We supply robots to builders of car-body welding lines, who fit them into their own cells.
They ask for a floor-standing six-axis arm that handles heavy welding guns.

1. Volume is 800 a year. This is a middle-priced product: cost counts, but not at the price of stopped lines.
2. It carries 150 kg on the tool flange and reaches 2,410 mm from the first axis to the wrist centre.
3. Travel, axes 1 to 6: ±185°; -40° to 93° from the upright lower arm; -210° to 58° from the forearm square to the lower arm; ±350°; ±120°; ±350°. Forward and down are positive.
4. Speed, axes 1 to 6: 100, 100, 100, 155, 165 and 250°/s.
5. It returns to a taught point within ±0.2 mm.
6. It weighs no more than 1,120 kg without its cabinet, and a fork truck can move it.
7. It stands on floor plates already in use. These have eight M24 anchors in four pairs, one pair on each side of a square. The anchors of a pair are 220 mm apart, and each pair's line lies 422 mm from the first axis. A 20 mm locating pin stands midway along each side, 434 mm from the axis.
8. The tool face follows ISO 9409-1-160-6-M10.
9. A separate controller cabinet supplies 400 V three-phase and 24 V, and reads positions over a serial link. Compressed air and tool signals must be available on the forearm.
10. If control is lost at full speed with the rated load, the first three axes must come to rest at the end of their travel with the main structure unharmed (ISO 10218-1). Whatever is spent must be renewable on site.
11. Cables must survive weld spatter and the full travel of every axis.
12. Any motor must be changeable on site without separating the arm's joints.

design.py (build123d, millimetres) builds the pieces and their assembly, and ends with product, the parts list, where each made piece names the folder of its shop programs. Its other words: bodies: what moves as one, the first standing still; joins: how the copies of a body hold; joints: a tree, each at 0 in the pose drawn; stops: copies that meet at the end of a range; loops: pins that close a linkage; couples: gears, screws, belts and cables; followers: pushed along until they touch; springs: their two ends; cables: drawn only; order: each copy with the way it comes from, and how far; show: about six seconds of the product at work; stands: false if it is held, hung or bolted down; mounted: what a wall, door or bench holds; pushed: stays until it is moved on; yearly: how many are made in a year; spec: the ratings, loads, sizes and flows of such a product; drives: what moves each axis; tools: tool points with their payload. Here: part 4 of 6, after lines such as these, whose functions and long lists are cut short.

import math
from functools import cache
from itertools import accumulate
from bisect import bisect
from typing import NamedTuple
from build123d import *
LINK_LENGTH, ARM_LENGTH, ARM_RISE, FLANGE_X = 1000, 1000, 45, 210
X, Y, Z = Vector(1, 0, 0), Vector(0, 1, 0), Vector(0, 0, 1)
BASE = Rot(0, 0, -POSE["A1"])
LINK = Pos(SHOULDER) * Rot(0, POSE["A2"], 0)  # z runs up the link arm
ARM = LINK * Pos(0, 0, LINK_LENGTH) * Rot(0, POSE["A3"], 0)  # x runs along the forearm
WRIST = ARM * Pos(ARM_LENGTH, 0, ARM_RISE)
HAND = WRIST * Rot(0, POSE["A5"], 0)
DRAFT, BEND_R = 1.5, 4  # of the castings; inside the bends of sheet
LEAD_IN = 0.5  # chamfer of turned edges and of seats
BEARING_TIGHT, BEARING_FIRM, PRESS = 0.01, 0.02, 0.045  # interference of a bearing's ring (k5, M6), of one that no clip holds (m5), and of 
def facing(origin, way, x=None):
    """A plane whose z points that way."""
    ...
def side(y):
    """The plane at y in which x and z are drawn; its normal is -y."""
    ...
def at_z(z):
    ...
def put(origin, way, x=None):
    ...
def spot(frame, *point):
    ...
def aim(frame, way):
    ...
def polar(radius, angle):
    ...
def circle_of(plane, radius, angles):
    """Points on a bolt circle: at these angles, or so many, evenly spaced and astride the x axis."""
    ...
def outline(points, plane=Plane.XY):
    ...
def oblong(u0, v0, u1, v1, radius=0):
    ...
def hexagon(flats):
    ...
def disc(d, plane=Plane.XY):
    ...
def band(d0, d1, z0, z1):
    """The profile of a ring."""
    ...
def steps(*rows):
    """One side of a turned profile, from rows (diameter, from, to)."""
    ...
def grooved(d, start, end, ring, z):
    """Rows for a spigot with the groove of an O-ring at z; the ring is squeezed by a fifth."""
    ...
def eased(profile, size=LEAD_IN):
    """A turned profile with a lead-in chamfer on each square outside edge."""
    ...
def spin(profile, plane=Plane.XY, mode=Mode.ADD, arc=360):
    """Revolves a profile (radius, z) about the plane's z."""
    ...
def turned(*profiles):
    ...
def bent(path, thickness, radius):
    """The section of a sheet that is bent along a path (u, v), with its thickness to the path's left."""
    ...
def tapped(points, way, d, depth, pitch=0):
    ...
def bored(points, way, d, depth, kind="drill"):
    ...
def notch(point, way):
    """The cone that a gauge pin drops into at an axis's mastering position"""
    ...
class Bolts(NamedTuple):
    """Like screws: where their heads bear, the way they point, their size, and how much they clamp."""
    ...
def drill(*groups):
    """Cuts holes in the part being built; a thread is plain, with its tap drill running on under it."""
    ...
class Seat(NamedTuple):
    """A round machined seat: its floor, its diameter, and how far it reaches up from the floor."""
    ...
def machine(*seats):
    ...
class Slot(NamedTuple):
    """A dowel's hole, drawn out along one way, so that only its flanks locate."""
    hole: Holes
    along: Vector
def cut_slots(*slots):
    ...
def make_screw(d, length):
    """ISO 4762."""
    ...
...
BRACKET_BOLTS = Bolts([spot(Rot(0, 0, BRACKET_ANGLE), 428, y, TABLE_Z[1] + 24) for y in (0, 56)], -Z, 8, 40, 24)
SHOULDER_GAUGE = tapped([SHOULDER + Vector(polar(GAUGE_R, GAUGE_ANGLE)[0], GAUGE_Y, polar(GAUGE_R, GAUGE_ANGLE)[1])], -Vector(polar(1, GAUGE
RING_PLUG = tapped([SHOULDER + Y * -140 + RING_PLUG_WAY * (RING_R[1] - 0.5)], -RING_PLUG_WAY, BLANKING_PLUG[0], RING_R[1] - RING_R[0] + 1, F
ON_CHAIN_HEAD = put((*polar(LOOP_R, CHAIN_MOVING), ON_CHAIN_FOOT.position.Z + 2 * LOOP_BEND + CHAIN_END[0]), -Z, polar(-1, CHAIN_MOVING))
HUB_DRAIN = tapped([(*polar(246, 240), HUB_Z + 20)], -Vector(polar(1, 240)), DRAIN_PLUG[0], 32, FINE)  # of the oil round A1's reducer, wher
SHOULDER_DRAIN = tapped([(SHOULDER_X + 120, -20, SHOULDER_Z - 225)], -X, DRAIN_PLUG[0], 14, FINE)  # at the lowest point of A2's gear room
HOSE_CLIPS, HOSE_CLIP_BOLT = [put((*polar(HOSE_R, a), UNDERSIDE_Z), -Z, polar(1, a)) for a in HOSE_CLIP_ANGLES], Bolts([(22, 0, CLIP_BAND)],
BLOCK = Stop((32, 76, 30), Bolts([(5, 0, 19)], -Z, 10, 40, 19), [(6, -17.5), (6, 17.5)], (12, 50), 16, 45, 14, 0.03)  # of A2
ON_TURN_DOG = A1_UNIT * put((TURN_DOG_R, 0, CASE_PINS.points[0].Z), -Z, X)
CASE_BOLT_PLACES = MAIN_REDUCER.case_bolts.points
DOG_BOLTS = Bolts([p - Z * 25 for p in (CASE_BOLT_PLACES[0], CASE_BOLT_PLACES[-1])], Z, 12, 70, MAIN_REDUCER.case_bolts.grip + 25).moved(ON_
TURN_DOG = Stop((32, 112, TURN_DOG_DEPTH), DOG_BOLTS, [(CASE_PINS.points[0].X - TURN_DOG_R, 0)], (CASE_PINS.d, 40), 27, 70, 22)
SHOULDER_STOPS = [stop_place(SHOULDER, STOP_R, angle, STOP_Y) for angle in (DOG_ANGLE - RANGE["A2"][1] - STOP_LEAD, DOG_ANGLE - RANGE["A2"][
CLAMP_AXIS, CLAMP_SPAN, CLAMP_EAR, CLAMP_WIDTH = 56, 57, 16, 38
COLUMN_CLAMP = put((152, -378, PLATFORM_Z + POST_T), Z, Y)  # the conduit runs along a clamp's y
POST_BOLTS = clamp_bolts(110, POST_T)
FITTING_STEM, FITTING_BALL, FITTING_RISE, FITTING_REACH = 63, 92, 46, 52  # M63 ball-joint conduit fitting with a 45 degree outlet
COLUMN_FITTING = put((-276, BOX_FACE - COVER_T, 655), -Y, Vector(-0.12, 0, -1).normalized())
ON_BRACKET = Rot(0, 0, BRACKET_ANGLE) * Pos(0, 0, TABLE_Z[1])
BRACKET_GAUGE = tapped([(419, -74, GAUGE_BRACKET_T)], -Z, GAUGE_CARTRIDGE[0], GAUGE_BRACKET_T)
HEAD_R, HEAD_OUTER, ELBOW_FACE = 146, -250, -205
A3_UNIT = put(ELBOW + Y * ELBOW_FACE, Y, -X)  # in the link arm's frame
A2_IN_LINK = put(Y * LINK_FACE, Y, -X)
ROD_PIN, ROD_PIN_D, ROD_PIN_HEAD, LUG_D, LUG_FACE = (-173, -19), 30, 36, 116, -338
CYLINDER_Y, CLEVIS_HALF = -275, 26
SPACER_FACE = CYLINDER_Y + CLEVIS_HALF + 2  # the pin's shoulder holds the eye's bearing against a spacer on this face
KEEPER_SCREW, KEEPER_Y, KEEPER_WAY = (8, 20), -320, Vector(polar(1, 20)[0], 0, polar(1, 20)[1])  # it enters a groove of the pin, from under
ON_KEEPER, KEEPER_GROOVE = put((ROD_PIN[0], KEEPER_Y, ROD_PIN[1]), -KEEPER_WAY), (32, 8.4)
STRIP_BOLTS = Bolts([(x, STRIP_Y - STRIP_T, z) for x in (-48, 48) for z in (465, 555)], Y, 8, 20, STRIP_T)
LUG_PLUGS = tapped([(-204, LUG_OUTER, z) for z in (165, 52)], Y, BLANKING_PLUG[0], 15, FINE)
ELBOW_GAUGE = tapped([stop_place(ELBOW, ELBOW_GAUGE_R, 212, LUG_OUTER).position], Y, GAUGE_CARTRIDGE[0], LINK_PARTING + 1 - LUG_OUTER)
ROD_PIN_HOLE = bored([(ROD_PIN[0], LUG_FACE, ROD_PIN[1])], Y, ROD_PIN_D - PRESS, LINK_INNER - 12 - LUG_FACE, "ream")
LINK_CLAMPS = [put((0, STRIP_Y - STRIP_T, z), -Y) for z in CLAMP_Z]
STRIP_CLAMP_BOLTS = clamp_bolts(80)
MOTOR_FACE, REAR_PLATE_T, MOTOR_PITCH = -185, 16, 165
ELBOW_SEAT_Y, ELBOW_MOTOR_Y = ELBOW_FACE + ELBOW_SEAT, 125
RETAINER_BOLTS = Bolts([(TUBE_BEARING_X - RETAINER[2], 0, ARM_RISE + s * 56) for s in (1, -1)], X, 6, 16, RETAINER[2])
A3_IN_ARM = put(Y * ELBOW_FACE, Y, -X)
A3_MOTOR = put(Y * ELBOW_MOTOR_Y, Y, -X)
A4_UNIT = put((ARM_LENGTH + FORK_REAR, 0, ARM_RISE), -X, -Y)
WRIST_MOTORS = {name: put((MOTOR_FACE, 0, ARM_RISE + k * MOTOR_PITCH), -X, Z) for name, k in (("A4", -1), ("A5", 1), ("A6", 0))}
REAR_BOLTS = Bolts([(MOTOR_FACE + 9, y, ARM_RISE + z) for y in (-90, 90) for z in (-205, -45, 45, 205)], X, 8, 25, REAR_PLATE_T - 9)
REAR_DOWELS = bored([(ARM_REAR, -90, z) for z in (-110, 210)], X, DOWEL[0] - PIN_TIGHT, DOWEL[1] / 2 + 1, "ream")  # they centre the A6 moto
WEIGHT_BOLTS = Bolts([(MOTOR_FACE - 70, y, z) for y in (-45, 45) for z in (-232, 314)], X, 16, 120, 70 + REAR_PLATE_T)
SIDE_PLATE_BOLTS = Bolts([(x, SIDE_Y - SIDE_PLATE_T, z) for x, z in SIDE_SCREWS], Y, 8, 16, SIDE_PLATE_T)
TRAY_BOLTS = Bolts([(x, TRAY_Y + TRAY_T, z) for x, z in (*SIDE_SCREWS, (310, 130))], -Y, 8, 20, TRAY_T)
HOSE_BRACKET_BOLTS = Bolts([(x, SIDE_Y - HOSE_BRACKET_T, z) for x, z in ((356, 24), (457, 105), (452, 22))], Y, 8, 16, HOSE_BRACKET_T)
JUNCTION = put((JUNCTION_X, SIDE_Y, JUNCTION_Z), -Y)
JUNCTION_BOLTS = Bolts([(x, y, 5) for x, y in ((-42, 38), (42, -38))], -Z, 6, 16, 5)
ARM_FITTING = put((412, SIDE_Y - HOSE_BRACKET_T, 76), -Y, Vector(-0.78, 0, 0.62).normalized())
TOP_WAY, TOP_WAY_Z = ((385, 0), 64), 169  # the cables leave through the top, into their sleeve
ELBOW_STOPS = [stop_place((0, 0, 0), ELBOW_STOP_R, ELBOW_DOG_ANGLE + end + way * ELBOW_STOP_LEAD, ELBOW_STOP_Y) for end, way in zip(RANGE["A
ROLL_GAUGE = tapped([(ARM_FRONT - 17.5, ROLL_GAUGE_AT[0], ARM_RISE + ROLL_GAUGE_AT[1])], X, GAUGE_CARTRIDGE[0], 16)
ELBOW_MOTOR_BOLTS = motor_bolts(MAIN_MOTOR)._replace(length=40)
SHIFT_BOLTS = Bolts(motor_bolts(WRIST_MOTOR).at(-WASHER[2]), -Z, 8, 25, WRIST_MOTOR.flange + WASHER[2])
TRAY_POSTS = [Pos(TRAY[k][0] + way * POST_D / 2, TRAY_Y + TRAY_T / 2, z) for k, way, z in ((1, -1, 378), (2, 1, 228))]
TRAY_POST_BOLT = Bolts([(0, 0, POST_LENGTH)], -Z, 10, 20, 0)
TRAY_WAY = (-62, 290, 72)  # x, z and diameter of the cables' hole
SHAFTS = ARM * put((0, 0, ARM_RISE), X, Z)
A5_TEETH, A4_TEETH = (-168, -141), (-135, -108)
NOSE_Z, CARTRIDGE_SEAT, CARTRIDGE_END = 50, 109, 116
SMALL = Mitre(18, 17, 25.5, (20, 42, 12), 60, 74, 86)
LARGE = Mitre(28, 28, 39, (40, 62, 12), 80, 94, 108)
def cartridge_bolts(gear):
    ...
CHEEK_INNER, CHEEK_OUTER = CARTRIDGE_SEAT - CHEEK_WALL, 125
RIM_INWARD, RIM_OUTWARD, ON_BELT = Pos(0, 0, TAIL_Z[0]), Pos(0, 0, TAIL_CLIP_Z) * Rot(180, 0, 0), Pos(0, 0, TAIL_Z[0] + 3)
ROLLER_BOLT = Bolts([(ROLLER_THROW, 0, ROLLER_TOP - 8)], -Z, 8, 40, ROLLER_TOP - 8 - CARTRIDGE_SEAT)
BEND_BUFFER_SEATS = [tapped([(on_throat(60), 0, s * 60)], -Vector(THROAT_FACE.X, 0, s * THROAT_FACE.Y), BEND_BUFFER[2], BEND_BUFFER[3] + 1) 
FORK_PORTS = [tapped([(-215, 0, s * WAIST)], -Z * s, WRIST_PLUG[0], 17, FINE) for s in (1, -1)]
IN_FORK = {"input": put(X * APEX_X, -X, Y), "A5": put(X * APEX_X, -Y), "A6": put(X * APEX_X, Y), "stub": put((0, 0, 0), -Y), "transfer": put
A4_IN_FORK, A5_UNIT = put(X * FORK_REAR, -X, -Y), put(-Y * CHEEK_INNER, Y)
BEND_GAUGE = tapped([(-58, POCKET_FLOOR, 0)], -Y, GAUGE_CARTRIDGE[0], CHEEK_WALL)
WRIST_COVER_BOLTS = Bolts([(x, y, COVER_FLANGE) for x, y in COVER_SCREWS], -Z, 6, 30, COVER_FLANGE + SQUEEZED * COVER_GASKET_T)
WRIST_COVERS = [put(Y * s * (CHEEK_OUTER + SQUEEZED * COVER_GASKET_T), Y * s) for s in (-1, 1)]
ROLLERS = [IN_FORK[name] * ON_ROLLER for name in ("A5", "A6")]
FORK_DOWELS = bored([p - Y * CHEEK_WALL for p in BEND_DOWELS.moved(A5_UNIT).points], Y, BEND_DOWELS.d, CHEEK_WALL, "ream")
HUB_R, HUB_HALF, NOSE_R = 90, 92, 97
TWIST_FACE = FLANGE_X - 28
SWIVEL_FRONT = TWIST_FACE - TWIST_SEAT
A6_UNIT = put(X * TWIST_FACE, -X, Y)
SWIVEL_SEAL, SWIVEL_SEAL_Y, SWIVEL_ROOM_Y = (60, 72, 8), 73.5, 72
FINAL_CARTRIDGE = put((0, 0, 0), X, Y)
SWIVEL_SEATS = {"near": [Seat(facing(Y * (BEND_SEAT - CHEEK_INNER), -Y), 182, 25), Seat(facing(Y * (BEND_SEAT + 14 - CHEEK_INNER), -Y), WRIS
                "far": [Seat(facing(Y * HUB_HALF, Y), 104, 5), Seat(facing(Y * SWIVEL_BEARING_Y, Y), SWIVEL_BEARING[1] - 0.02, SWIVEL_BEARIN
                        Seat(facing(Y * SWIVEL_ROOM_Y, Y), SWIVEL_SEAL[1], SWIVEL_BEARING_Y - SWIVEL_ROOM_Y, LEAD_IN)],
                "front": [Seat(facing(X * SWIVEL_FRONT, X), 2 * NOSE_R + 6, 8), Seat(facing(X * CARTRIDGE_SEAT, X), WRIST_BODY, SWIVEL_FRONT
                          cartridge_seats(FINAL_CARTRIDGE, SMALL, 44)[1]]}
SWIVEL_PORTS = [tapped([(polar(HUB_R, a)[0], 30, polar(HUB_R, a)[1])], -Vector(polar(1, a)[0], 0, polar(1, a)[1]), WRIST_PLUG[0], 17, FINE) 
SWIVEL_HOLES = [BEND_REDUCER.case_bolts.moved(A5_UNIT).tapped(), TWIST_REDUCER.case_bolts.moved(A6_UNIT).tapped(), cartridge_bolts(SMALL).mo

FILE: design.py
@cache
def swivel_body():
    near = CHEEK_INNER - BEND_SEAT + 2
    with BuildPart() as nose:
        spin([(0, 0), (HUB_R - 4, 0), (NOSE_R, SWIVEL_FRONT - 6), (NOSE_R, SWIVEL_FRONT + 5), (0, SWIVEL_FRONT + 5)], facing((0, 0, 0), X))
        flanks = [(-5, -near), (HUB_R, -near), (HUB_R + 2, -HUB_HALF), (SWIVEL_FRONT + 2, -HUB_HALF), (SWIVEL_FRONT + 4.5, 0), (SWIVEL_FRONT + 2, HUB_HALF), (-5, HUB_HALF)]
        extrude(outline(flanks), 120, both=True, mode=Mode.INTERSECT)
    with BuildPart() as swivel:
        spin([(0, -near), (HUB_R - 2, -near), (HUB_R, 0), (HUB_R - 2.5, HUB_HALF - 1, 10), (50, HUB_HALF - 1), (49, HUB_HALF + 2), (0, HUB_HALF + 2)], facing((0, 0, 0), Y, -X))
        add(nose.part)
    return swivel.part


@cache
def swivel_room():
    with BuildPart() as room:
        spin([(0, -100), (70, -100), (70, -62), (74, -58), (74, SWIVEL_ROOM_Y, 10), (33, SWIVEL_ROOM_Y), (33, 106), (0, 106)], facing((0, 0, 0), Y, -X))
        spin([(0, 0), (27, 0), (27, CARTRIDGE_SEAT + 2), (70, CARTRIDGE_SEAT + 2), (70, SWIVEL_FRONT + 16), (0, SWIVEL_FRONT + 16)], facing((0, 0, 0), X))
    return room.part


def make_swivel():
    with BuildPart() as swivel:
        add(swivel_body())
        add(swivel_room(), mode=Mode.SUBTRACT)
        machine(*[seat for seats in SWIVEL_SEATS.values() for seat in seats])
        drill(*SWIVEL_HOLES)
    return swivel.part


# Tool face to ISO 9409-1-160-6-M10; z = 0 on the reducer's carrier
TOOL_FACE, TOOL_D, TOOL_CIRCLE, TOOL_BORE = FLANGE_X - TWIST_FACE, 200, 160, 100
ON_FLANGE, TWIST_NOTCH_Z = put(X * TWIST_FACE, X, Y), 16
TOOL_FLANGE = eased([(0, 0), *steps((WRIST_OUTPUT, 0, -5)), (TOOL_D / 2 - 9, -5), (TOOL_D / 2, 4), (TOOL_D / 2, TOOL_FACE), *steps((TOOL_BORE, TOOL_FACE, TWIST_CARRIER_BOLTS.grip)),
                     (0, TWIST_CARRIER_BOLTS.grip)], 1)
TOOL_FLANGE_HOLES = [TWIST_CARRIER_BOLTS.moved(ON_FLANGE.inverse() * A6_UNIT).clear(), tapped(circle_of(at_z(TOOL_FACE), TOOL_CIRCLE / 2, range(0, 360, 60)), -Z, 10, 18),
                     bored(circle_of(at_z(TOOL_FACE), TOOL_CIRCLE / 2, [90]), -Z, 10, TOOL_FACE + 5, "ream"), notch((TOOL_D / 2, 0, TWIST_NOTCH_Z), -X)]
# The carrier's rim centres the flange, so both dowels stand in radial slots: the first sets the angle, and the second backs it up
FLANGE_SLOT_WIDTHS = (DOWEL[0], DOWEL[0] + 0.1)
TOOL_FLANGE_SLOTS = [Slot(bored([p], Z, width, TWIST_DOWELS.depth), p.normalized()) for p, width in zip(TWIST_DOWELS.moved(ON_FLANGE.inverse() * A6_UNIT).points, FLANGE_SLOT_WIDTHS)]


def make_tool_flange():
    with BuildPart() as flange:
        spin(TOOL_FLANGE)
        drill(*TOOL_FLANGE_HOLES)
        cut_slots(*TOOL_FLANGE_SLOTS)
    return flange.part


# A6's cartridge stands on an arm on the far side of the reducer's case, over the flange's rim
ON_GAUGE_ARM = A6_UNIT * put((TWIST_PAD[0], 0, 0), X, Z)
GAUGE_ARM = oblong(-TWIST_NOTCH_Z - 11, -TWIST_PAD[1], TWIST_PAD[3], TWIST_PAD[1], 5)
TWIST_GAUGE = tapped([(-TWIST_NOTCH_Z, 0, GAUGE_ARM_T)], -Z, GAUGE_CARTRIDGE[0], GAUGE_ARM_T)
GAUGE_ARM_HOLES = [GAUGE_ARM_BOLTS.moved(ON_GAUGE_ARM.inverse() * A6_UNIT).clear(), TWIST_GAUGE]


def make_gauge_arm():
    with BuildPart() as arm:
        extrude(outline(GAUGE_ARM), GAUGE_ARM_T)
        drill(*GAUGE_ARM_HOLES)
    return arm.part


def in_mesh(place, way, gear):
    """The place of the mitre gear that meshes with the one at this place, and whose shaft points that way."""
    mate = Plane(place)
    return put(mate.origin, way, mate.z_dir) * Rot(0, 0, 180 / gear.teeth - way.get_signed_angle(mate.x_dir, mate.z_dir))


A5_BEVEL, A6_BEVEL, STUB_PLACE, TRANSFER = (WRIST * IN_FORK[name] for name in ("A5", "A6", "stub", "transfer"))
A5_INPUT, A6_INPUT, FINAL_BEVEL = in_mesh(A5_BEVEL, aim(WRIST, -X), LARGE), in_mesh(A6_BEVEL, aim(WRIST, -X), SMALL), in_mesh(TRANSFER, aim(HAND, X), SMALL)


def turned_about(place, z):
    """The frame that lies this far along the place's z and looks back."""
    return place * Pos(0, 0, z) * Rot(180, 0, 0)


CARTRIDGES = {LARGE: [WRIST * IN_FORK["input"], A5_BEVEL], SMALL: [A6_BEVEL, TRANSFER, HAND * FINAL_CARTRIDGE]}


# ---------------------------------------------------------------- counterbalance; x runs from the pivot to the rod's pin
# Oil on the rod's side, at 110 bar with the link upright and 132 at 93 degrees, pulls with 23 to 28 kN: 4700 N m on A2
PIVOT_CENTRE, PIN_CENTRE = Vector(PIVOT[0], CYLINDER_Y, PIVOT[1]), spot(LINK, ROD_PIN[0], CYLINDER_Y, ROD_PIN[1])
CYLINDER_SPAN = (PIN_CENTRE - PIVOT_CENTRE).length
CYLINDER = Plane(PIVOT_CENTRE, PIN_CENTRE - PIVOT_CENTRE, (PIN_CENTRE - PIVOT_CENTRE).cross(Y)).location
AT_PIN = CYLINDER * Pos(CYLINDER_SPAN, 0, 0)
ALONG = put((0, 0, 0), X)
HEAD_HALF, EYE_R, REAR_HEAD_FACE, MANIFOLD_X, MANIFOLD_TOP = 46, 52, 130, (390, 465), 174
BARREL_D, BARREL_BORE, SPIGOT_D, SPIGOT_LENGTH = 76, 63, 75, 14
BARREL_ENDS = (REAR_HEAD_FACE - SPIGOT_LENGTH, MANIFOLD_X[0] + SPIGOT_LENGTH)
BARREL_O_RING, ROD_O_RING = (70, 3), (25, 3)
PISTON_SEAL, GUIDE_BAND = (52, 4.2), (60, 9.7)  # diameter and width of their grooves, the seal's to ISO 7425-1
BARREL_GROOVES = (BARREL_ENDS[0] + 6, BARREL_ENDS[1] - 6)
TIE_RODS, TIE_REACH, TIE_LENGTH, TIE_NUT = [(y, z) for y in (-34, 34) for z in (-34, 34)], 20, 370, (12, 18, 10.8)
PIVOT_BUSH, BUSH_Y, CAP_SEAT = (40, 44, 30), (-31, 1), (68, 14)  # the bushes lie evenly about the load
EYE_BEARING, EYE_BALL = (30, 47, 22, 18), 40.7  # bore, outside, the widths of the inner and outer ring
G_QUARTER, G_HALF = (13.16, 1.337), (20.96, 1.814)  # pipe threads to ISO 228: diameter and pitch
GALLERY_X, GALLERY_D, ACCUMULATOR_Z, VESSEL_X = 414, 11.8, 140, 78


def port(point, way, size):
    return tapped([point], way, size[0], 15, size[1])


def passage(point, way, length, d=10):
    return bored([point], way, d, length)


GUARD_T, GUARD_HALF = 4, 25
GUARD = [(72, HEAD_HALF), (108, HEAD_HALF), (108, 196), (160, 234), (372, 234), (MANIFOLD_X[1], MANIFOLD_TOP + 8), (MANIFOLD_X[1], 124)]
GUARD_BOLTS = [Bolts([(84, y, HEAD_HALF + GUARD_T) for y in (-13, 13)], -Z, 6, 16, GUARD_T), Bolts([(MANIFOLD_X[1] + GUARD_T, y, 138) for y in (-13, 13)], -X, 6, 16, GUARD_T)]
REAR_HEAD = [(-EYE_R, -EYE_R, EYE_R - 1), (EYE_R - 20, -EYE_R, 30), (EYE_R + 4, -HEAD_HALF, 30), (REAR_HEAD_FACE, -HEAD_HALF), (REAR_HEAD_FACE, HEAD_HALF), (EYE_R + 4, HEAD_HALF, 30),
             (EYE_R - 20, EYE_R, 30), (-EYE_R, EYE_R, EYE_R - 1)]
REAR_HEAD_SEATS = [Seat(facing(Y * (CAP_SEAT[1] - HEAD_HALF), -Y), *CAP_SEAT, LEAD_IN), Seat(facing(Y * (CAP_SEAT[1] - HEAD_HALF), Y), PIVOT_BUSH[1], 2 * HEAD_HALF - CAP_SEAT[1], LEAD_IN),
                   Seat(facing(X * BARREL_ENDS[0], X), SPIGOT_D, SPIGOT_LENGTH, 1)]
VESSEL_PORT = port((VESSEL_X, -HEAD_HALF, 0), Y, G_HALF)
REAR_HEAD_HOLES = [tapped([(REAR_HEAD_FACE, y, z) for y, z in TIE_RODS], -X, 12, TIE_REACH + 2), VESSEL_PORT, passage(VESSEL_PORT.points[0], Y, HEAD_HALF + 6),
                   passage((BARREL_ENDS[0], 0, 0), -X, BARREL_ENDS[0] - VESSEL_X), GUARD_BOLTS[0].tapped()]


def make_rear_head():
    with BuildPart() as head:
        extrude(outline(REAR_HEAD, side(0)), HEAD_HALF, both=True)
        machine(*REAR_HEAD_SEATS)
        drill(*REAR_HEAD_HOLES)
    return head.part


ROD_D, ROD_THREAD, PISTON_X, ROD_END, ROD_SEAL = 36, 24, (173, 221), 90, (36, 46, 7)  # the piston stays clear of both heads, with A2's buffer crushed too
ROD_SPIGOT_D, ROD_SPIGOT_X, ROD_O_RING_X = 30, PISTON_X[1] - 13, PISTON_X[1] - 6  # seals the piston's thread
GUIDE_X, GUIDE_NOSE, GUIDE_PRESS = (434, 458, 477), 42, 0.03
SEAL_X = GUIDE_X[0] - ROD_SEAL[2]
KEEPER_X = (SEAL_X - 4.5, SEAL_X - 0.5)  # a pressed ring keeps the seal in its place; the bore is wider where the oil ways break in
MANIFOLD = oblong(MANIFOLD_X[0], -HEAD_HALF, MANIFOLD_X[1], MANIFOLD_TOP)
MANIFOLD_SEATS = [Seat(facing(X * BARREL_ENDS[1], -X), SPIGOT_D, SPIGOT_LENGTH, 1), Seat(facing(X * (KEEPER_X[0] - 1.5), -X), 50, KEEPER_X[0] - 1.5 - BARREL_ENDS[1]),
                  Seat(facing(X * GUIDE_X[1], -X), ROD_SEAL[1], GUIDE_X[1] - KEEPER_X[0] + 1.5, 1.2),
                  Seat(facing(X * GUIDE_X[1], X), GUIDE_NOSE + 0.5, MANIFOLD_X[1] - GUIDE_X[1])]
ACCUMULATOR_PORT, GALLERY_PORT = port((MANIFOLD_X[0], 0, ACCUMULATOR_Z), X, G_HALF), port((GALLERY_X, 0, MANIFOLD_TOP), -Z, G_QUARTER)
GAUGE_PORT, VALVE_PORT, TEST_PORT = (port((GALLERY_X, -HEAD_HALF, z), Y, G_QUARTER) for z in (-4, 56, 140))
MANIFOLD_HOLES = [bored([(MANIFOLD_X[0], y, z) for y, z in TIE_RODS], X, 13, MANIFOLD_X[1] - MANIFOLD_X[0]), ACCUMULATOR_PORT, GALLERY_PORT, GAUGE_PORT, VALVE_PORT, TEST_PORT,
                  passage(GALLERY_PORT.points[0], -Z, MANIFOLD_TOP - 18, GALLERY_D), *[passage(p.points[0], Y, HEAD_HALF, 8) for p in (GAUGE_PORT, VALVE_PORT, TEST_PORT)],
                  passage(ACCUMULATOR_PORT.points[0], X, GALLERY_X - MANIFOLD_X[0]), GUARD_BOLTS[1].tapped()]


def make_manifold():
    with BuildPart() as manifold:
        extrude(outline(MANIFOLD, side(0)), HEAD_HALF, both=True)
        machine(*MANIFOLD_SEATS)
        drill(*MANIFOLD_HOLES)
    return manifold.part


def seal_lead(bore, mouth, way, rise=1.1):
    """A mouth that opens at 15 degrees, wider than the seal that goes in; way points into the bore."""
    return [(bore / 2 + rise, mouth), (bore / 2, mouth + way * round(rise / math.tan(math.radians(15)), 1))]


CYLINDER_BARREL = eased(steps(*grooved(SPIGOT_D - 0.04, BARREL_ENDS[0], REAR_HEAD_FACE + 1, BARREL_O_RING, BARREL_GROOVES[0]), (BARREL_D, REAR_HEAD_FACE + 1, MANIFOLD_X[0] - 1),
                              *grooved(SPIGOT_D - 0.04, MANIFOLD_X[0] - 1, BARREL_ENDS[1], BARREL_O_RING, BARREL_GROOVES[1]))
                        + seal_lead(BARREL_BORE, BARREL_ENDS[1], -1) + seal_lead(BARREL_BORE, BARREL_ENDS[0], 1)[::-1], 0.3)
PISTON_D = BARREL_BORE - 0.6  # it rides on its guide bands, clear of the bore
PISTON_GROOVES = [(d, x - width / 2, x + width / 2) for (d, width), x in ((GUIDE_BAND, PISTON_X[0] + 10), (PISTON_SEAL, sum(PISTON_X) / 2), (GUIDE_BAND, PISTON_X[1] - 10))]

PISTON = eased([(PISTON_D / 2, PISTON_X[0]), *[p for d, x0, x1 in PISTON_GROOVES for p in steps((PISTON_D, x0), (d, x0, x1), (PISTON_D, x1))], (PISTON_D / 2, PISTON_X[1]),
                *seal_lead(ROD_SPIGOT_D, PISTON_X[1], -1, 0.8), *steps((ROD_SPIGOT_D, ROD_SPIGOT_X - 1), (ROD_THREAD, ROD_SPIGOT_X - 1, PISTON_X[0]))], 0.3)
ROD_SHOULDER, ROD_REACH = round(CYLINDER_SPAN - ROD_END, 1), 36
ROD_THREADS = [(PISTON_X[0] + 1, ROD_SPIGOT_X - 6), (ROD_SHOULDER + ROD_REACH, ROD_SHOULDER + 6)]
# A spanner holds the rod by two flats on a neck, which the seal passes over and which never enters the guide; a pin spanner turns the piston
ROD_NECK, ROD_NECK_X, ROD_RAMP, ROD_FLATS = 34, (ROD_SHOULDER - 34, ROD_SHOULDER - 16), 3.7, 30
PISTON_HOLES = bored(circle_of(at_z(PISTON_X[0]), 21, 2), Z, 6, 8)
PISTON_ROD = eased([(0, ROD_THREADS[0][0]), *steps((ROD_THREAD, *ROD_THREADS[0]), (19.6, ROD_THREADS[0][1], ROD_SPIGOT_X),
                                                   *grooved(ROD_SPIGOT_D - 0.04, ROD_SPIGOT_X, PISTON_X[1], ROD_O_RING, ROD_O_RING_X), (ROD_D - 0.04, PISTON_X[1], ROD_NECK_X[0] - ROD_RAMP),
                                                   (ROD_NECK, *ROD_NECK_X), (ROD_D - 0.04, ROD_NECK_X[1] + ROD_RAMP, ROD_SHOULDER),
                                                   (19.6, ROD_SHOULDER, ROD_THREADS[1][1]), (ROD_THREAD, *ROD_THREADS[1][::-1])), (0, ROD_THREADS[1][0])], 1)
# Pressing closes the guide's bore by 0.025, which leaves 0.06 round the chromed rod
ROD_GUIDE = eased(steps((ROD_SEAL[1] + GUIDE_PRESS, *GUIDE_X[:2]), (GUIDE_NOSE, *GUIDE_X[1:]), (ROD_D + 0.07, GUIDE_X[2], GUIDE_X[0])))
SEAL_KEEPER = eased(band(ROD_D + 2, ROD_SEAL[1] + 2 * GUIDE_PRESS, *KEEPER_X))


def make_cylinder_barrel():
    return turned(CYLINDER_BARREL)


def make_piston():
    with BuildPart() as piston:
        spin(PISTON)
        drill(PISTON_HOLES)
    return piston.part


def make_piston_rod():
    with BuildPart() as rod:
        spin(PISTON_ROD)
        for way in (1, -1):
            extrude(outline(oblong(way * ROD_FLATS / 2, -ROD_D, way * ROD_D, ROD_D), at_z(ROD_NECK_X[0])), ROD_NECK_X[1] - ROD_NECK_X[0], mode=Mode.SUBTRACT)
    return rod.part


def make_rod_guide():
    return turned(ROD_GUIDE)


def make_seal_keeper():
    return turned(SEAL_KEEPER)


def make_piston_seal():
    """A glide ring on its energiser, drawn before it is squeezed."""
    d, x0, x1 = PISTON_GROOVES[1]
    return turned(eased(band(d, BARREL_BORE + 1.4, x0 + 0.2, x1 - 0.2), 0.4))


def make_guide_band():
    """A length of tape, laid round the piston."""
    with BuildPart() as strip:
        spin(band(GUIDE_BAND[0], BARREL_BORE - 0.04, 0.1, GUIDE_BAND[1] - 0.1), arc=356)
    return strip.part


def make_rod_seal():
    """A u-cup, with its lips spread as moulded."""
    inner, outer, width = ROD_SEAL[0] / 2, ROD_SEAL[1] / 2, ROD_SEAL[2]
    return turned([(inner, width), (inner - 0.5, 1), (inner - 0.5, 0), (inner + 1.5, 0), (inner + 2.5, 2), (outer - 1.5, 0), (outer + 0.6, 0), (outer + 0.6, 3), (outer, width)])


ROD_EYE_R, ROD_EYE_HALF, ROD_EYE_FOOT = 42, 22, ROD_SHOULDER - CYLINDER_SPAN
ROD_EYE = [(ROD_EYE_FOOT, -32), (-56, -32, 25), (-24, -ROD_EYE_R, 40), (ROD_EYE_R, -ROD_EYE_R, ROD_EYE_R - 1), (ROD_EYE_R, ROD_EYE_R, ROD_EYE_R - 1), (-24, ROD_EYE_R, 40), (-56, 32, 25), (ROD_EYE_FOOT, 32)]
ROD_EYE_SEATS = [Seat(facing(Y * EYE_BEARING[3] / 2, -Y), EYE_BEARING[1] - 0.02, ROD_EYE_HALF + EYE_BEARING[3] / 2, LEAD_IN), Seat(facing(Y * ROD_EYE_HALF, -Y), 38, 2 * ROD_EYE_HALF)]
ROD_EYE_THREAD = tapped([(ROD_EYE_FOOT, 0, 0)], X, ROD_THREAD, ROD_REACH + 5)


def make_rod_eye():
    with BuildPart() as eye:
        extrude(outline(ROD_EYE, side(0)), ROD_EYE_HALF, both=True)
        machine(*ROD_EYE_SEATS)
        drill(ROD_EYE_THREAD)
    return eye.part


def make_eye_bearing_inner():
    d, _, width, _ = EYE_BEARING
    with BuildPart() as ring:
        spin(band(d, EYE_BALL + 2, -width / 2, width / 2))
        Sphere(EYE_BALL / 2 - 0.02, mode=Mode.INTERSECT)
    return ring.part


def make_eye_bearing_outer():
    d, outside, _, width = EYE_BEARING
    with BuildPart() as ring:
        spin(eased(band(d, outside, -width / 2, width / 2)))
        Sphere(EYE_BALL / 2, mode=Mode.SUBTRACT)
    return ring.part


PIVOT_HEAD = PIVOT_FACE - CYLINDER_Y + HEAD_HALF - CAP_SEAT[1] + 0.3
PIVOT_PIN = eased([(0, -PIVOT_BORE[1]), *steps((PIVOT_BORE[0], -PIVOT_BORE[1], PIVOT_HEAD), (56, PIVOT_HEAD, PIVOT_HEAD + 6)), (0, PIVOT_HEAD + 6)], 1)
ON_PIVOT = put((PIVOT[0], PIVOT_FACE, PIVOT[1]), -Y)
ON_ROD_PIN = put(ROD_PIN_HOLE.points[0], Y)
PIN_SHOULDER, ROD_PIN_LENGTH = CYLINDER_Y - EYE_BEARING[2] / 2 - LUG_FACE, ROD_PIN_HOLE.depth - 2
PIN_GROOVE = [KEEPER_Y - LUG_FACE + way * KEEPER_GROOVE[1] / 2 for way in (-1, 1)]
ROD_PIN_FITS = ROD_PIN_HEAD + BEARING_FIRM, ROD_PIN_D + BEARING_FIRM
ROD_PIN_PROFILE = eased([(0, 0), *steps((ROD_PIN_FITS[0], 0, PIN_GROOVE[0]), (KEEPER_GROOVE[0], *PIN_GROOVE), (ROD_PIN_FITS[0], PIN_GROOVE[1], PIN_SHOULDER),
                                        (ROD_PIN_FITS[1], PIN_SHOULDER, ROD_PIN_LENGTH)), (0, ROD_PIN_LENGTH)], 0.7)
ROD_PIN_THREAD = tapped([(0, 0, 0)], Z, 12, 20)  # for a puller, under the cap
EYE_SPACER = eased(band(ROD_PIN_D + 0.1, ROD_PIN_HEAD - 0.5, PIN_SHOULDER + EYE_BEARING[2], SPACER_FACE - LUG_FACE), 0.3)


def make_pivot_pin():
    return turned(PIVOT_PIN)


def make_rod_pin():
    with BuildPart() as pin:
        spin(ROD_PIN_PROFILE)
        drill(ROD_PIN_THREAD)
    return pin.part


def make_eye_spacer():
    return turned(EYE_SPACER)


def make_pin_cap():
    r = ROD_PIN_HEAD / 2 - 1
    return turned([(0, -2), (r, -2, 1), (r, 0), *steps((ROD_PIN_THREAD.d + 0.2, 0, 8)), (0, 8)])


def make_tie_rod():
    return turned([(0, -TIE_LENGTH), (5.4, -TIE_LENGTH), (6, 0.6 - TIE_LENGTH), (6, 0), (0, 0)])


GUARD_HOLES = [bolts.clear() for bolts in GUARD_BOLTS]


def make_guard():
    with BuildPart() as guard:
        extrude(outline(bent(GUARD, GUARD_T, BEND_R), side(0)), GUARD_HALF, both=True)
        drill(*GUARD_HOLES)
    return guard.part


ACCUMULATOR, VESSEL = (168, 255, 7, 8), (100, 130, 4)  # diameter, length, wall, the gas valve's cap; the small vessel holds only air and closes the piston's idle side


def make_vessel(d, length, wall, gas_cap=0):
    """A welded diaphragm accumulator with a G1/2 stem toward -z."""
    r, neck, end = d / 2, 12, 12 + length
    weld = [p for z in (0.5 * length, 0.68 * length) for p in ((r, z), (r - 1, z + 1), (r, z + 2))]
    with BuildPart() as vessel:
        spin([(0, -14), *steps((G_HALF[0], -14, 0), (36, 0, neck)), (r, neck, r - 20), *weld, (r, end, r - 24), (0, end)])
        if gas_cap:
            spin([(0, end - 2), (20, end - 2), (20, end + gas_cap, 2), (0, end + gas_cap)])
        extrude(outline(hexagon(41 if d > 120 else 36)), neck - 2)
        spin([(0, -15), (5, -15), (5, neck + wall), (r - wall, neck + wall, r - 20 - wall), (r - wall, end - wall, r - 24 - wall), (0, end - wall)], mode=Mode.SUBTRACT)
    return vessel.part


DIAL_D, DIAL_Z = 63, 34
FILLING_VALVE, BLEED_VALVE, GALLERY_PLUG = (G_QUARTER[0], 12, 36, 30, 32, 70), (G_QUARTER[0], 12, 22, 14, 20, 30), (G_QUARTER[0], 12, 19, 5, 16, 6)  # sizes as for the gauge cartridge


def make_gauge_case():
    with BuildPart() as case:
        spin([(0, -12), *steps((G_QUARTER[0], -12, 0), (14, 0, 9), (DIAL_D, 9, DIAL_Z + 4), (DIAL_D - 5, DIAL_Z + 4, DIAL_Z - 1)), (0, DIAL_Z - 1)])
        extrude(outline(oblong(-7.5, -7.5, 7.5, 7.5)), 9)
    return case.part


def make_gauge_dial():
    with BuildPart() as dial:
        spin(band(3, DIAL_D - 5, DIAL_Z - 1, DIAL_Z))
        extrude([outline(oblong(22, -0.4, 27, 0.4), at_z(DIAL_Z)).moved(Rot(0, 0, 27 * k - 45)) for k in range(11)], -0.3, mode=Mode.SUBTRACT)
    return dial.part


def make_gauge_pointer():
    with BuildPart() as pointer:
        extrude(outline([(-9, -2), (23, -0.5), (23, 0.5), (-9, 2)], at_z(DIAL_Z)), 1)
        extrude(disc(7, at_z(DIAL_Z)), 2)
        extrude(disc(3, at_z(DIAL_Z)), -1)
    return pointer.part


BELLOWS_R, BELLOWS_FOLDS, BELLOWS_X, CUFF_SIZE = (36, 52), 8, (MANIFOLD_X[1], ROD_SHOULDER), 0.97


CUFF_CLIPS = [(GUIDE_NOSE + 5.4, BELLOWS_X[0] + 2), (ROD_D + 5.4, BELLOWS_X[1] - 8.5)]  # bore and place


def make_cuff_clip(bore, x):
    return turned(band(bore, bore + 1.6, x, x + 7))


def make_bellows():
    start, end = BELLOWS_X[0] + 14, BELLOWS_X[1] - 12
    step = (end - start) / (2 * BELLOWS_FOLDS)
    folds = [(BELLOWS_R[k % 2], start + k * step) for k in range(2 * BELLOWS_FOLDS + 1)]
    nose, rod = (CUFF_SIZE * d / 2 for d in (GUIDE_NOSE, ROD_D))
    inside = [(nose, BELLOWS_X[0]), (nose, start), *[(r - 3, z) for r, z in folds], (rod, end), (rod, BELLOWS_X[1])]
    return turned(inside + [(ROD_D / 2 + 3, BELLOWS_X[1]), (ROD_D / 2 + 3, end + 2), (BELLOWS_R[0], end + 2), *folds[::-1], (BELLOWS_R[0], start - 2), (GUIDE_NOSE / 2 + 3, start - 2),
                            (GUIDE_NOSE / 2 + 3, BELLOWS_X[0])])


# ---------------------------------------------------------------- conduit
CONDUIT_D, CONDUIT_ROOT, CONDUIT_BORE, CORRUGATION, SOCKET_DEPTH = 76, 67, 60, 9, 20
OUTLET = (X + Z).normalized()


def make_ball_fitting():
    outlet = facing(Z * FITTING_RISE, OUTLET)
    with BuildPart() as fitting:
        spin([(0, -16), *steps((FITTING_STEM, -16, 0), (84, 0, 8), (70, 8, FITTING_RISE)), (0, FITTING_RISE)])
        with Locations(Z * FITTING_RISE):
            Sphere(FITTING_BALL / 2 - 1)
        spin([(0, 0), (42, 0), (42, FITTING_REACH - 14), (44, FITTING_REACH - 14), (44, FITTING_REACH, 2), (0, FITTING_REACH)], outlet)
        extrude(disc(54, at_z(FITTING_RISE)), -FITTING_RISE - 20, mode=Mode.SUBTRACT)
        with Locations(Z * FITTING_RISE):
            Sphere(31, mode=Mode.SUBTRACT)
        spin([(0, 0), *steps((56, 0, FITTING_REACH - SOCKET_DEPTH), (CONDUIT_D, FITTING_REACH - SOCKET_DEPTH, FITTING_REACH + 1)), (0, FITTING_REACH + 1)], outlet, Mode.SUBTRACT)
    return fitting.part


def make_clamp_half(upper):
    """Half of a conduit clamp, with a rib that enters a groove; the lower one stands on z = 0."""
    way, r = 1 if upper else -1, CONDUIT_D / 2
    split, half = CLAMP_AXIS + 0.3 * way, CLAMP_SPAN + 10
    with BuildPart() as clamp:
        extrude(disc(2 * r + 22, side(0).shift_origin((0, 0, CLAMP_AXIS))), CLAMP_WIDTH / 2, both=True)
        extrude(outline(oblong(-half, CLAMP_AXIS - 60, half, CLAMP_AXIS + CLAMP_EAR, 5) if upper else oblong(-half, 0, half, CLAMP_AXIS + 5), side(0)), CLAMP_WIDTH / 2 - 2, both=True)
        extrude(disc(2 * r, side(0).shift_origin((0, 0, CLAMP_AXIS))), CLAMP_WIDTH, both=True, mode=Mode.SUBTRACT)
        spin(band(2 * r - 5, 2 * r + 2, -1, 1), facing(Z * CLAMP_AXIS, Y))
        extrude(outline(oblong(-80, -40, 80, 40), at_z(split)), -90 * way, mode=Mode.SUBTRACT)
        drill(STRIP_CLAMP_BOLTS.clear())
    return clamp.part


def through_clamp(place, way=1):
    """The straight of the conduit in a holder: two points with their direction."""
    return [(spot(place, 0, way * y, CLAMP_AXIS), aim(place, Y * way)) for y in (-2.5 * CORRUGATION, 2.5 * CORRUGATION)]


def from_fitting(place):
    return [(spot(place, Z * FITTING_RISE + OUTLET * reach), aim(place, OUTLET)) for reach in (FITTING_REACH - SOCKET_DEPTH, FITTING_REACH + 2)]


def run(start, points, end):
    """The centre line from one straight, through these points, to another."""
    curve = Edge.make_spline([start[1][0], *map(Vector, points), end[0][0]], [start[1][1], end[0][1]], scale=False)
    return Wire([Edge.make_line(start[0][0], start[1][0]), curve, Edge.make_line(end[0][0], end[1][0])])


COLUMN_RUN = run(from_fitting(COLUMN_FITTING), [(-278, -392, 562), (-222, -474, 532), (-140, -500, 526), (-40, -478, 548), (52, -420, 588)], through_clamp(COLUMN_CLAMP, -1))
LINK_RUN = run(through_clamp(LINK_CLAMPS[0]), [(-12, -416, 468)], through_clamp(LINK_CLAMPS[1]))


def make_conduit(path):
    count = 2 * round(path.length / CORRUGATION)
    ways = [path.tangent_at(k / count) for k in range(count + 1)]
    planes = [Plane(path.position_at(k / count), way.cross(Y - Z), way) for k, way in enumerate(ways)]
    skin = [Wire.make_circle((CONDUIT_ROOT if k % 2 else CONDUIT_D) / 2, plane) for k, plane in enumerate(planes)]
    bore = [Wire.make_circle(CONDUIT_BORE / 2, plane) for plane in planes[:-3:6] + planes[-1:]]
    walls = [face for rings in (skin, bore) for face in Shell.make_loft(rings, ruled=True).faces()]
    return Solid(Shell(walls + [Face(skin[k], [bore[k]]) for k in (0, -1)]))


# ---------------------------------------------------------------- where the units, bearings and screws stand
MAIN_CASES, MAIN_CARRIERS = [A1_UNIT, A2_UNIT], [BASE * A1_UNIT, LINK * A2_IN_LINK]
MAIN_MOTORS = [A1_UNIT * ON_MOTOR * Rot(0, 0, 90), A2_UNIT * ON_MOTOR * Rot(0, 0, -90), ARM * A3_MOTOR]
REAR_MOTORS = [ARM * place for place in WRIST_MOTORS.values()]
PULLEY_SHAFTS = {"A4": SHAFTS * Pos(-MOTOR_PITCH, 0, 0), "A5": SHAFTS * Pos(MOTOR_PITCH, 0, 0), "A6": SHAFTS}
STOPS = SHOULDER_STOPS + [ARM * place for place in ELBOW_STOPS]
BUFFERS = [place * BLOCK.seats()[k].places()[0] for place, k in zip(STOPS, (0, 1, 1, 0))]
TURN_BUFFERS = [ON_TURN_DOG * seat.places()[0] for seat in TURN_DOG.seats()]
BLANKING_PLUGS = [*[LINK * place for place in LUG_PLUGS.places()], *RING_PLUG.places()]
CLAMPS, FITTINGS = [COLUMN_CLAMP, *[LINK * place for place in LINK_CLAMPS]], [COLUMN_FITTING, ARM * ARM_FITTING]
OIL_PLUGS = [unit * ON_PLATE * place for unit in MAIN_CASES for place in PLATE_FILLERS.places()]
PINIONS = [*[place * ON_MOTOR.inverse() for place in MAIN_MOTORS[:2]], ARM * A3_IN_ARM]
MAIN_MOTOR_FACE, ELBOW_MOTOR_FACE = MAIN_ROOM + PLATE_T, ELBOW_MOTOR_Y - ELBOW_FACE
GAUGE_CARTRIDGES = [ON_BRACKET * BRACKET_GAUGE.places()[0], SHOULDER_GAUGE.places()[0], LINK * ELBOW_GAUGE.places()[0], ARM * ROLL_GAUGE.places()[0],
                    WRIST * BEND_GAUGE.places()[0], HAND * ON_GAUGE_ARM * TWIST_GAUGE.places()[0]]  # the pins find their notches at A1 -97, A2 28, A3 53, and A4 to A6 0
DRAIN_PLUGS = [port.places()[0] * Pos(0, 0, -1) for port in (HUB_DRAIN, SHOULDER_DRAIN)]
WRIST_PLUGS = [frame * port.places()[0] * Pos(0, 0, -1.5) for frame, ports in ((WRIST, FORK_PORTS), (HAND, SWIVEL_PORTS)) for port in ports]
BEND_BUFFERS = [WRIST * seat.places()[0] for seat in BEND_BUFFER_SEATS]
DOWELS = [*[WRIST * put(p, Y) for p in FORK_DOWELS.points], *[frame * put(p - holes.way * DOWEL[1] / 2, holes.way) for frame, holes in ((HAND * A6_UNIT, TWIST_DOWELS), (ARM, REAR_DOWELS)) for p in holes.points]]
PULLEY_FLANGES = [turned_about(PULLEY_SHAFTS["A4"], A4_TEETH[0]), turned_about(PULLEY_SHAFTS["A5"], A5_TEETH[0]), SHAFTS * Pos(0, 0, A4_TEETH[1]), SHAFTS * Pos(0, 0, A5_TEETH[1])]
BEVELS = {LARGE: [A5_INPUT, A5_BEVEL], SMALL: [A6_BEVEL, TRANSFER, FINAL_BEVEL]}
TAILS = [A5_BEVEL, STUB_PLACE, A6_BEVEL, TRANSFER]
WRIST_PULLEYS = [place * rim for place, rim in zip(TAILS, 2 * (RIM_INWARD, RIM_OUTWARD))]
ON_DIAL = CYLINDER * GAUGE_PORT.places()[0]
BOX_FRAME = BASE * ON_BOX
HARNESS_GROMMET, SMALL_GROMMET, TRAY_GROMMET, TOP_GROMMET = (HARNESS_WAY[1], 66, 40), (HOSE_WAY[1], 40, 14), (TRAY_WAY[2], 60, 10), (TOP_WAY[1], 48, 26)  # hole, bore, length
SMALL_GROMMETS = [BOX_FRAME * put((*BOX_WAY[0], -PANEL_T), -Z), Pos(*HOSE_WAY[0], PLATFORM_Z)]


class Screws(NamedTuple):
    """Like screws, as sets (body, frame, bolts)."""

    sets: list
    finish: str = "zinc steel"
    button: bool = False


WHITE, BLUE, BLACK = "#e9e4d6 paint", "#0b4f9e paint", "#1b1c20 paint"
# Blackened and painted screws are of class 12.9, the others 8.8. All threads, the piston rod's too, are set with a locking compound, which also seals those that enter an oil room
SCREWS = {
    "Trough screw": Screws([("base", BASE, TROUGH_BOLTS)], button=True),
    "Chain screw": Screws([("base", BASE * ON_CHAIN_FOOT, CHAIN_FOOT_BOLTS), ("column", ON_CHAIN_HEAD, CHAIN_END_BOLTS)], button=True),
    "Tower screw": Screws([("base", BASE, bolts) for bolts in TOWER_BOLTS], WHITE, True),
    "Earth screw": Screws([("base", BASE * ON_EARTH, EARTH_BOLT)]),
    "Drum screw": Screws([("base", BASE, bolts) for bolts in DRUM_BOLTS], button=True),
    "Panel screw": Screws([("base", BASE, PANEL_BOLTS)]),
    "Box screw": Screws([("base", BOX_FRAME, BOX_BOLTS)]),
    "Board screw": Screws([("base", BOX_FRAME, BOARD_BOLTS)]),
    "Lid screw": Screws([("base", BOX_FRAME, LID_BOLTS)], button=True),
    "Signal socket screw": Screws([("base", BOX_FRAME * SIGNAL_SOCKET, SIGNAL_BOLTS)]),
    "Power socket screw": Screws([("base", BASE * ON_PANEL * POWER_SOCKET, POWER_BOLTS)]),
    "Main case screw": Screws([("column", A1_UNIT, MAIN_REDUCER.case_bolts._replace(points=CASE_BOLT_PLACES[1:-1])), ("column", A2_UNIT, MAIN_REDUCER.case_bolts)], "blackened steel"),
    "Dog screw": Screws([("column", ON_TURN_DOG, DOG_BOLTS)], "blackened steel"),
    "Hose clip screw": Screws([("column", place, HOSE_CLIP_BOLT) for place in HOSE_CLIPS]),
    "Main carrier screw": Screws([(body, unit, MAIN_CARRIER_BOLTS) for body, unit in zip(("base", "link"), MAIN_CARRIERS)], "blackened steel"),
    "Motor plate screw": Screws([("column", unit * ON_PLATE, PLATE_BOLTS) for unit in MAIN_CASES]),
    "Main motor screw": Screws([("column", place, motor_bolts(MAIN_MOTOR)) for place in MAIN_MOTORS[:2]]),

    "Elbow motor screw": Screws([("forearm", MAIN_MOTORS[2], ELBOW_MOTOR_BOLTS)]),
    "Pinion screw": Screws([(f"A{k + 1} rotor", PINIONS[k], pinion_bolt(MAIN_REDUCER, MAIN_MOTOR_FACE, 40)) for k in (0, 1)], "blackened steel"),
    "Elbow pinion screw": Screws([("A3 rotor", PINIONS[2], pinion_bolt(ELBOW_REDUCER, ELBOW_MOTOR_FACE, 180))], "blackened steel"),
    "Column cover screw": Screws([("column", Location(), COVER_BOLTS)]),
    "Gauge bracket screw": Screws([("column", Location(), BRACKET_BOLTS)]),
    "Stop screw": Screws([(body, place, BLOCK.bolts) for body, place in zip(("column", "column", "forearm", "forearm"), STOPS)], "blackened steel"),
    "Post screw": Screws([("column", COLUMN_CLAMP, POST_BOLTS)], "blackened steel"),
    "Holder screw": Screws([("link", place, STRIP_CLAMP_BOLTS) for place in CLAMPS[1:]], "blackened steel"),
    "Strip screw": Screws([("link", LINK, STRIP_BOLTS)], button=True),
    "Elbow case screw": Screws([("forearm", ARM * A3_IN_ARM, ELBOW_REDUCER.case_bolts)], WHITE),
    "Small elbow screw": Screws([("link", LINK * A3_UNIT, ELBOW_SMALL_BOLTS)], WHITE),
    "Large elbow screw": Screws([("link", LINK * A3_UNIT, ELBOW_LARGE_BOLTS)], WHITE),
    "Rear plate screw": Screws([("forearm", ARM, REAR_BOLTS)]),
    "Retainer screw": Screws([("forearm", ARM, RETAINER_BOLTS)]),
    "Wrist motor screw": Screws([("forearm", place, SHIFT_BOLTS) for place in REAR_MOTORS]),
    "Counterweight screw": Screws([("forearm", ARM, WEIGHT_BOLTS)], "blackened steel"),
    "Side plate screw": Screws([("forearm", ARM, SIDE_PLATE_BOLTS)]),
    "Tray screw": Screws([("forearm", ARM, TRAY_BOLTS)]),
    "Tray post screw": Screws([("forearm", ARM * place, TRAY_POST_BOLT) for place in TRAY_POSTS]),
    "Hose bracket screw": Screws([("forearm", ARM, HOSE_BRACKET_BOLTS)], button=True),
    "Junction screw": Screws([("forearm", ARM * JUNCTION, JUNCTION_BOLTS)]),
    "Roll case screw": Screws([("forearm", ARM * A4_UNIT, ROLL_REDUCER.case_bolts)], WHITE),
    "Roll carrier screw": Screws([("fork", WRIST * A4_IN_FORK, ROLL_CARRIER_BOLTS)], "blackened steel"),
    "Cartridge screw": Screws([(body, place, cartridge_bolts(gear)) for gear, bodies in ((LARGE, ("fork", "fork")), (SMALL, ("fork", "fork", "swivel")))
                               for body, place in zip(bodies, CARTRIDGES[gear])], "blackened steel"),
    "Bend case screw": Screws([("swivel", HAND * A5_UNIT, BEND_REDUCER.case_bolts)], "blackened steel"),
    "Bend carrier screw": Screws([("fork", WRIST * A5_UNIT, BEND_CARRIER_BOLTS)], "blackened steel"),
    "Roller screw": Screws([("fork", WRIST * place, ROLLER_BOLT) for place in ROLLERS], "blackened steel"),
    "Wrist cover screw": Screws([("fork", WRIST * place, WRIST_COVER_BOLTS) for place in WRIST_COVERS], WHITE),
    "Twist case screw": Screws([("swivel", HAND * A6_UNIT, TWIST_REDUCER.case_bolts)], "blackened steel"),
    "Gauge arm screw": Screws([("swivel", HAND * A6_UNIT, GAUGE_ARM_BOLTS)], "blackened steel"),
    "Flange screw": Screws([("flange", HAND * A6_UNIT, TWIST_CARRIER_BOLTS)], "blackened steel"),
    "Guard screw": Screws([("cylinder", CYLINDER, bolts) for bolts in GUARD_BOLTS]),
}


def screws(name):
    make = make_button_screw if SCREWS[name].button else make_screw
    return [place * make(bolts.d, bolts.length) for _, frame, bolts in SCREWS[name].sets for place in bolts.places(frame)]


# ---------------------------------------------------------------- harness
def along(body, frame, *points):
    return [(body, spot(frame, p)) for p in points]


def sampled(body, frame, path, count):
    return along(body, frame, *[path.position_at(k / count) for k in range(count + 1)])


def headings(route):
    points = [p for _, p in route]
    return [((b - here).normalized() + (here - a).normalized() if a is not here and b is not here else b - a).normalized()
            for a, here, b in zip(points[:1] + points, points, points[1:] + points[-1:])]


def beside(route, offset):
    """The same way, at this place in the bundle."""
    across, result = Vector(0.1, 0.2, 1), []
    for (body, point), way in zip(route, headings(route)):
        across = (across - way * across.dot(way)).normalized()
        result.append((body, point + across * offset[0] + way.cross(across) * offset[1]))
    return result


def cable(d, finish, route):
    return {"d": d, "finish": finish, "through": [[body, list(point), list(way)] for (body, point), way in zip(route, headings(route))]}


def fitting_way(body, place):
    return along(body, place, (0, 0, -20), (0, 0, 22), Z * FITTING_RISE + OUTLET * 22)


def chain_bend(turn):
    """A point of the chain's bend in the base's frame, so many degrees up from the lower run."""
    reach, drop = polar(LOOP_BEND, turn)[::-1]
    return *polar(LOOP_R, CHAIN_TURN - math.degrees(reach / LOOP_R)), LOOP_Z + LOOP_BEND - drop


LOOP_Z, CHAIN_TURN = ON_CHAIN_FOOT.position.Z + CHAIN_END[0] / 2, 18
CHAIN_MOUTH, CHAIN_TAIL = [(0, way * CHAIN_END[1] / 2, CHAIN_END[0] / 2) for way in (-1, 1)]
CHAIN = (along("base", BASE * ON_CHAIN_FOOT, CHAIN_MOUTH) + along("base", BASE, *[(*polar(LOOP_R, a), LOOP_Z) for a in (100, 80, 60, 40)], *[chain_bend(turn) for turn in range(0, 121, 30)])
         + along("column", BASE, *[chain_bend(turn) for turn in (150, 180)]) + along("column", Location(), *[(*polar(LOOP_R, a), LOOP_Z + 2 * LOOP_BEND) for a in (46, 66, 86, 106, 126)])
         + along("column", ON_CHAIN_HEAD, CHAIN_MOUTH))
PEDESTAL_LOOP = (along("base", BASE, (*polar(LOOP_R, 144), LOOP_Z + 3)) + along("base", BASE * ON_CHAIN_FOOT, CHAIN_TAIL) + CHAIN + along("column", ON_CHAIN_HEAD, CHAIN_TAIL)
                 + along("column", Location(), (*polar(LOOP_R - 6, 173), 449), (*HARNESS_WAY[0], 497), (*HARNESS_WAY[0], 560)))
COLUMN_CONDUIT, LINK_CONDUIT = sampled("column", Location(), COLUMN_RUN, 10), sampled("link", LINK, LINK_RUN, 6)
SHOULDER_LOOP = along("column", Location(), (268, -388, 622), (356, -402, 684)) + along("link", LINK, (-51, -412, -62), (2, -412, 19), (12, -412, 108))
# The loop across A3 is 750 long for a span of 665 at the straight elbow
ELBOW_LOOP = (along("link", LINK, (10, -435, 835), (34, -480, 896))
              + along("forearm", ARM, (106, -533, 33), (137, -554, 68), (182, -550, 90), (250, -485, 106), (312, -340, 122)))
ARM_MOUTH = along("forearm", ARM, *[p for p, _ in from_fitting(ARM_FITTING)[::-1]])
SLEEVE = along("forearm", ARM, (*TOP_WAY[0], 135), (*TOP_WAY[0], TOP_WAY_Z + 6), (346, 2, 232), (210, 10, 275), (74, 22, 300), (-20, 42, 296), (-58, 90, TRAY_WAY[1]), (TRAY_WAY[0], 135, TRAY_WAY[1]))
TO_FOREARM = (PEDESTAL_LOOP + along("column", Location(), (-296, -30, 625), (-282, -110, 655)) + fitting_way("column", COLUMN_FITTING) + COLUMN_CONDUIT[1:] + SHOULDER_LOOP + LINK_CONDUIT
              + ELBOW_LOOP + ARM_MOUTH[:1] + fitting_way("forearm", FITTINGS[1])[::-1] + along("forearm", ARM, (402, -52, 96)) + SLEEVE)
TO_WELL = PEDESTAL_LOOP + along("column", Location(), (-282, 30, 630), (-222, 130, MOTOR_WAY[1]), *[(*polar(r, MOTOR_WAY[0]), MOTOR_WAY[1]) for r in (222, 172)])
TO_SHOULDER = TO_WELL + along("column", Location(), (-92, 96, 676), (-58, 122, 740), (30, 136, 780), (130, 136, 750), (230, 136, 720))
AXES = {  # way to the motor, its body, place and size; diameter and place in the bundle of the motor cable and of the resolver cable
    "A1": (TO_WELL, "column", MAIN_MOTORS[0], MAIN_MOTOR, (14, polar(26, 22)), (7, polar(25, 50))),
    "A2": (TO_SHOULDER, "column", MAIN_MOTORS[1], MAIN_MOTOR, (14, polar(26, 90)), (7, polar(25, 118))),
    "A3": (TO_FOREARM, "forearm", MAIN_MOTORS[2], MAIN_MOTOR, (14, polar(10, 0)), (7, polar(17, 45))),
    "A4": (TO_FOREARM, "forearm", REAR_MOTORS[0], WRIST_MOTOR, (11, polar(10, 90)), (7, polar(17, 135))),
    "A5": (TO_FOREARM, "forearm", REAR_MOTORS[1], WRIST_MOTOR, (11, polar(10, 180)), (7, polar(17, 225))),
    "A6": (TO_FOREARM, "forearm", REAR_MOTORS[2], WRIST_MOTOR, (11, polar(10, 270)), (7, polar(17, 315))),
}
RESOLVER_PLUGS, DATA_PLUG, SERVICE_PLUG = [(x, y) for y in (-42, 42) for x in (-48, 0, 48)], (70, 26), (53, -5)  # on the converter board
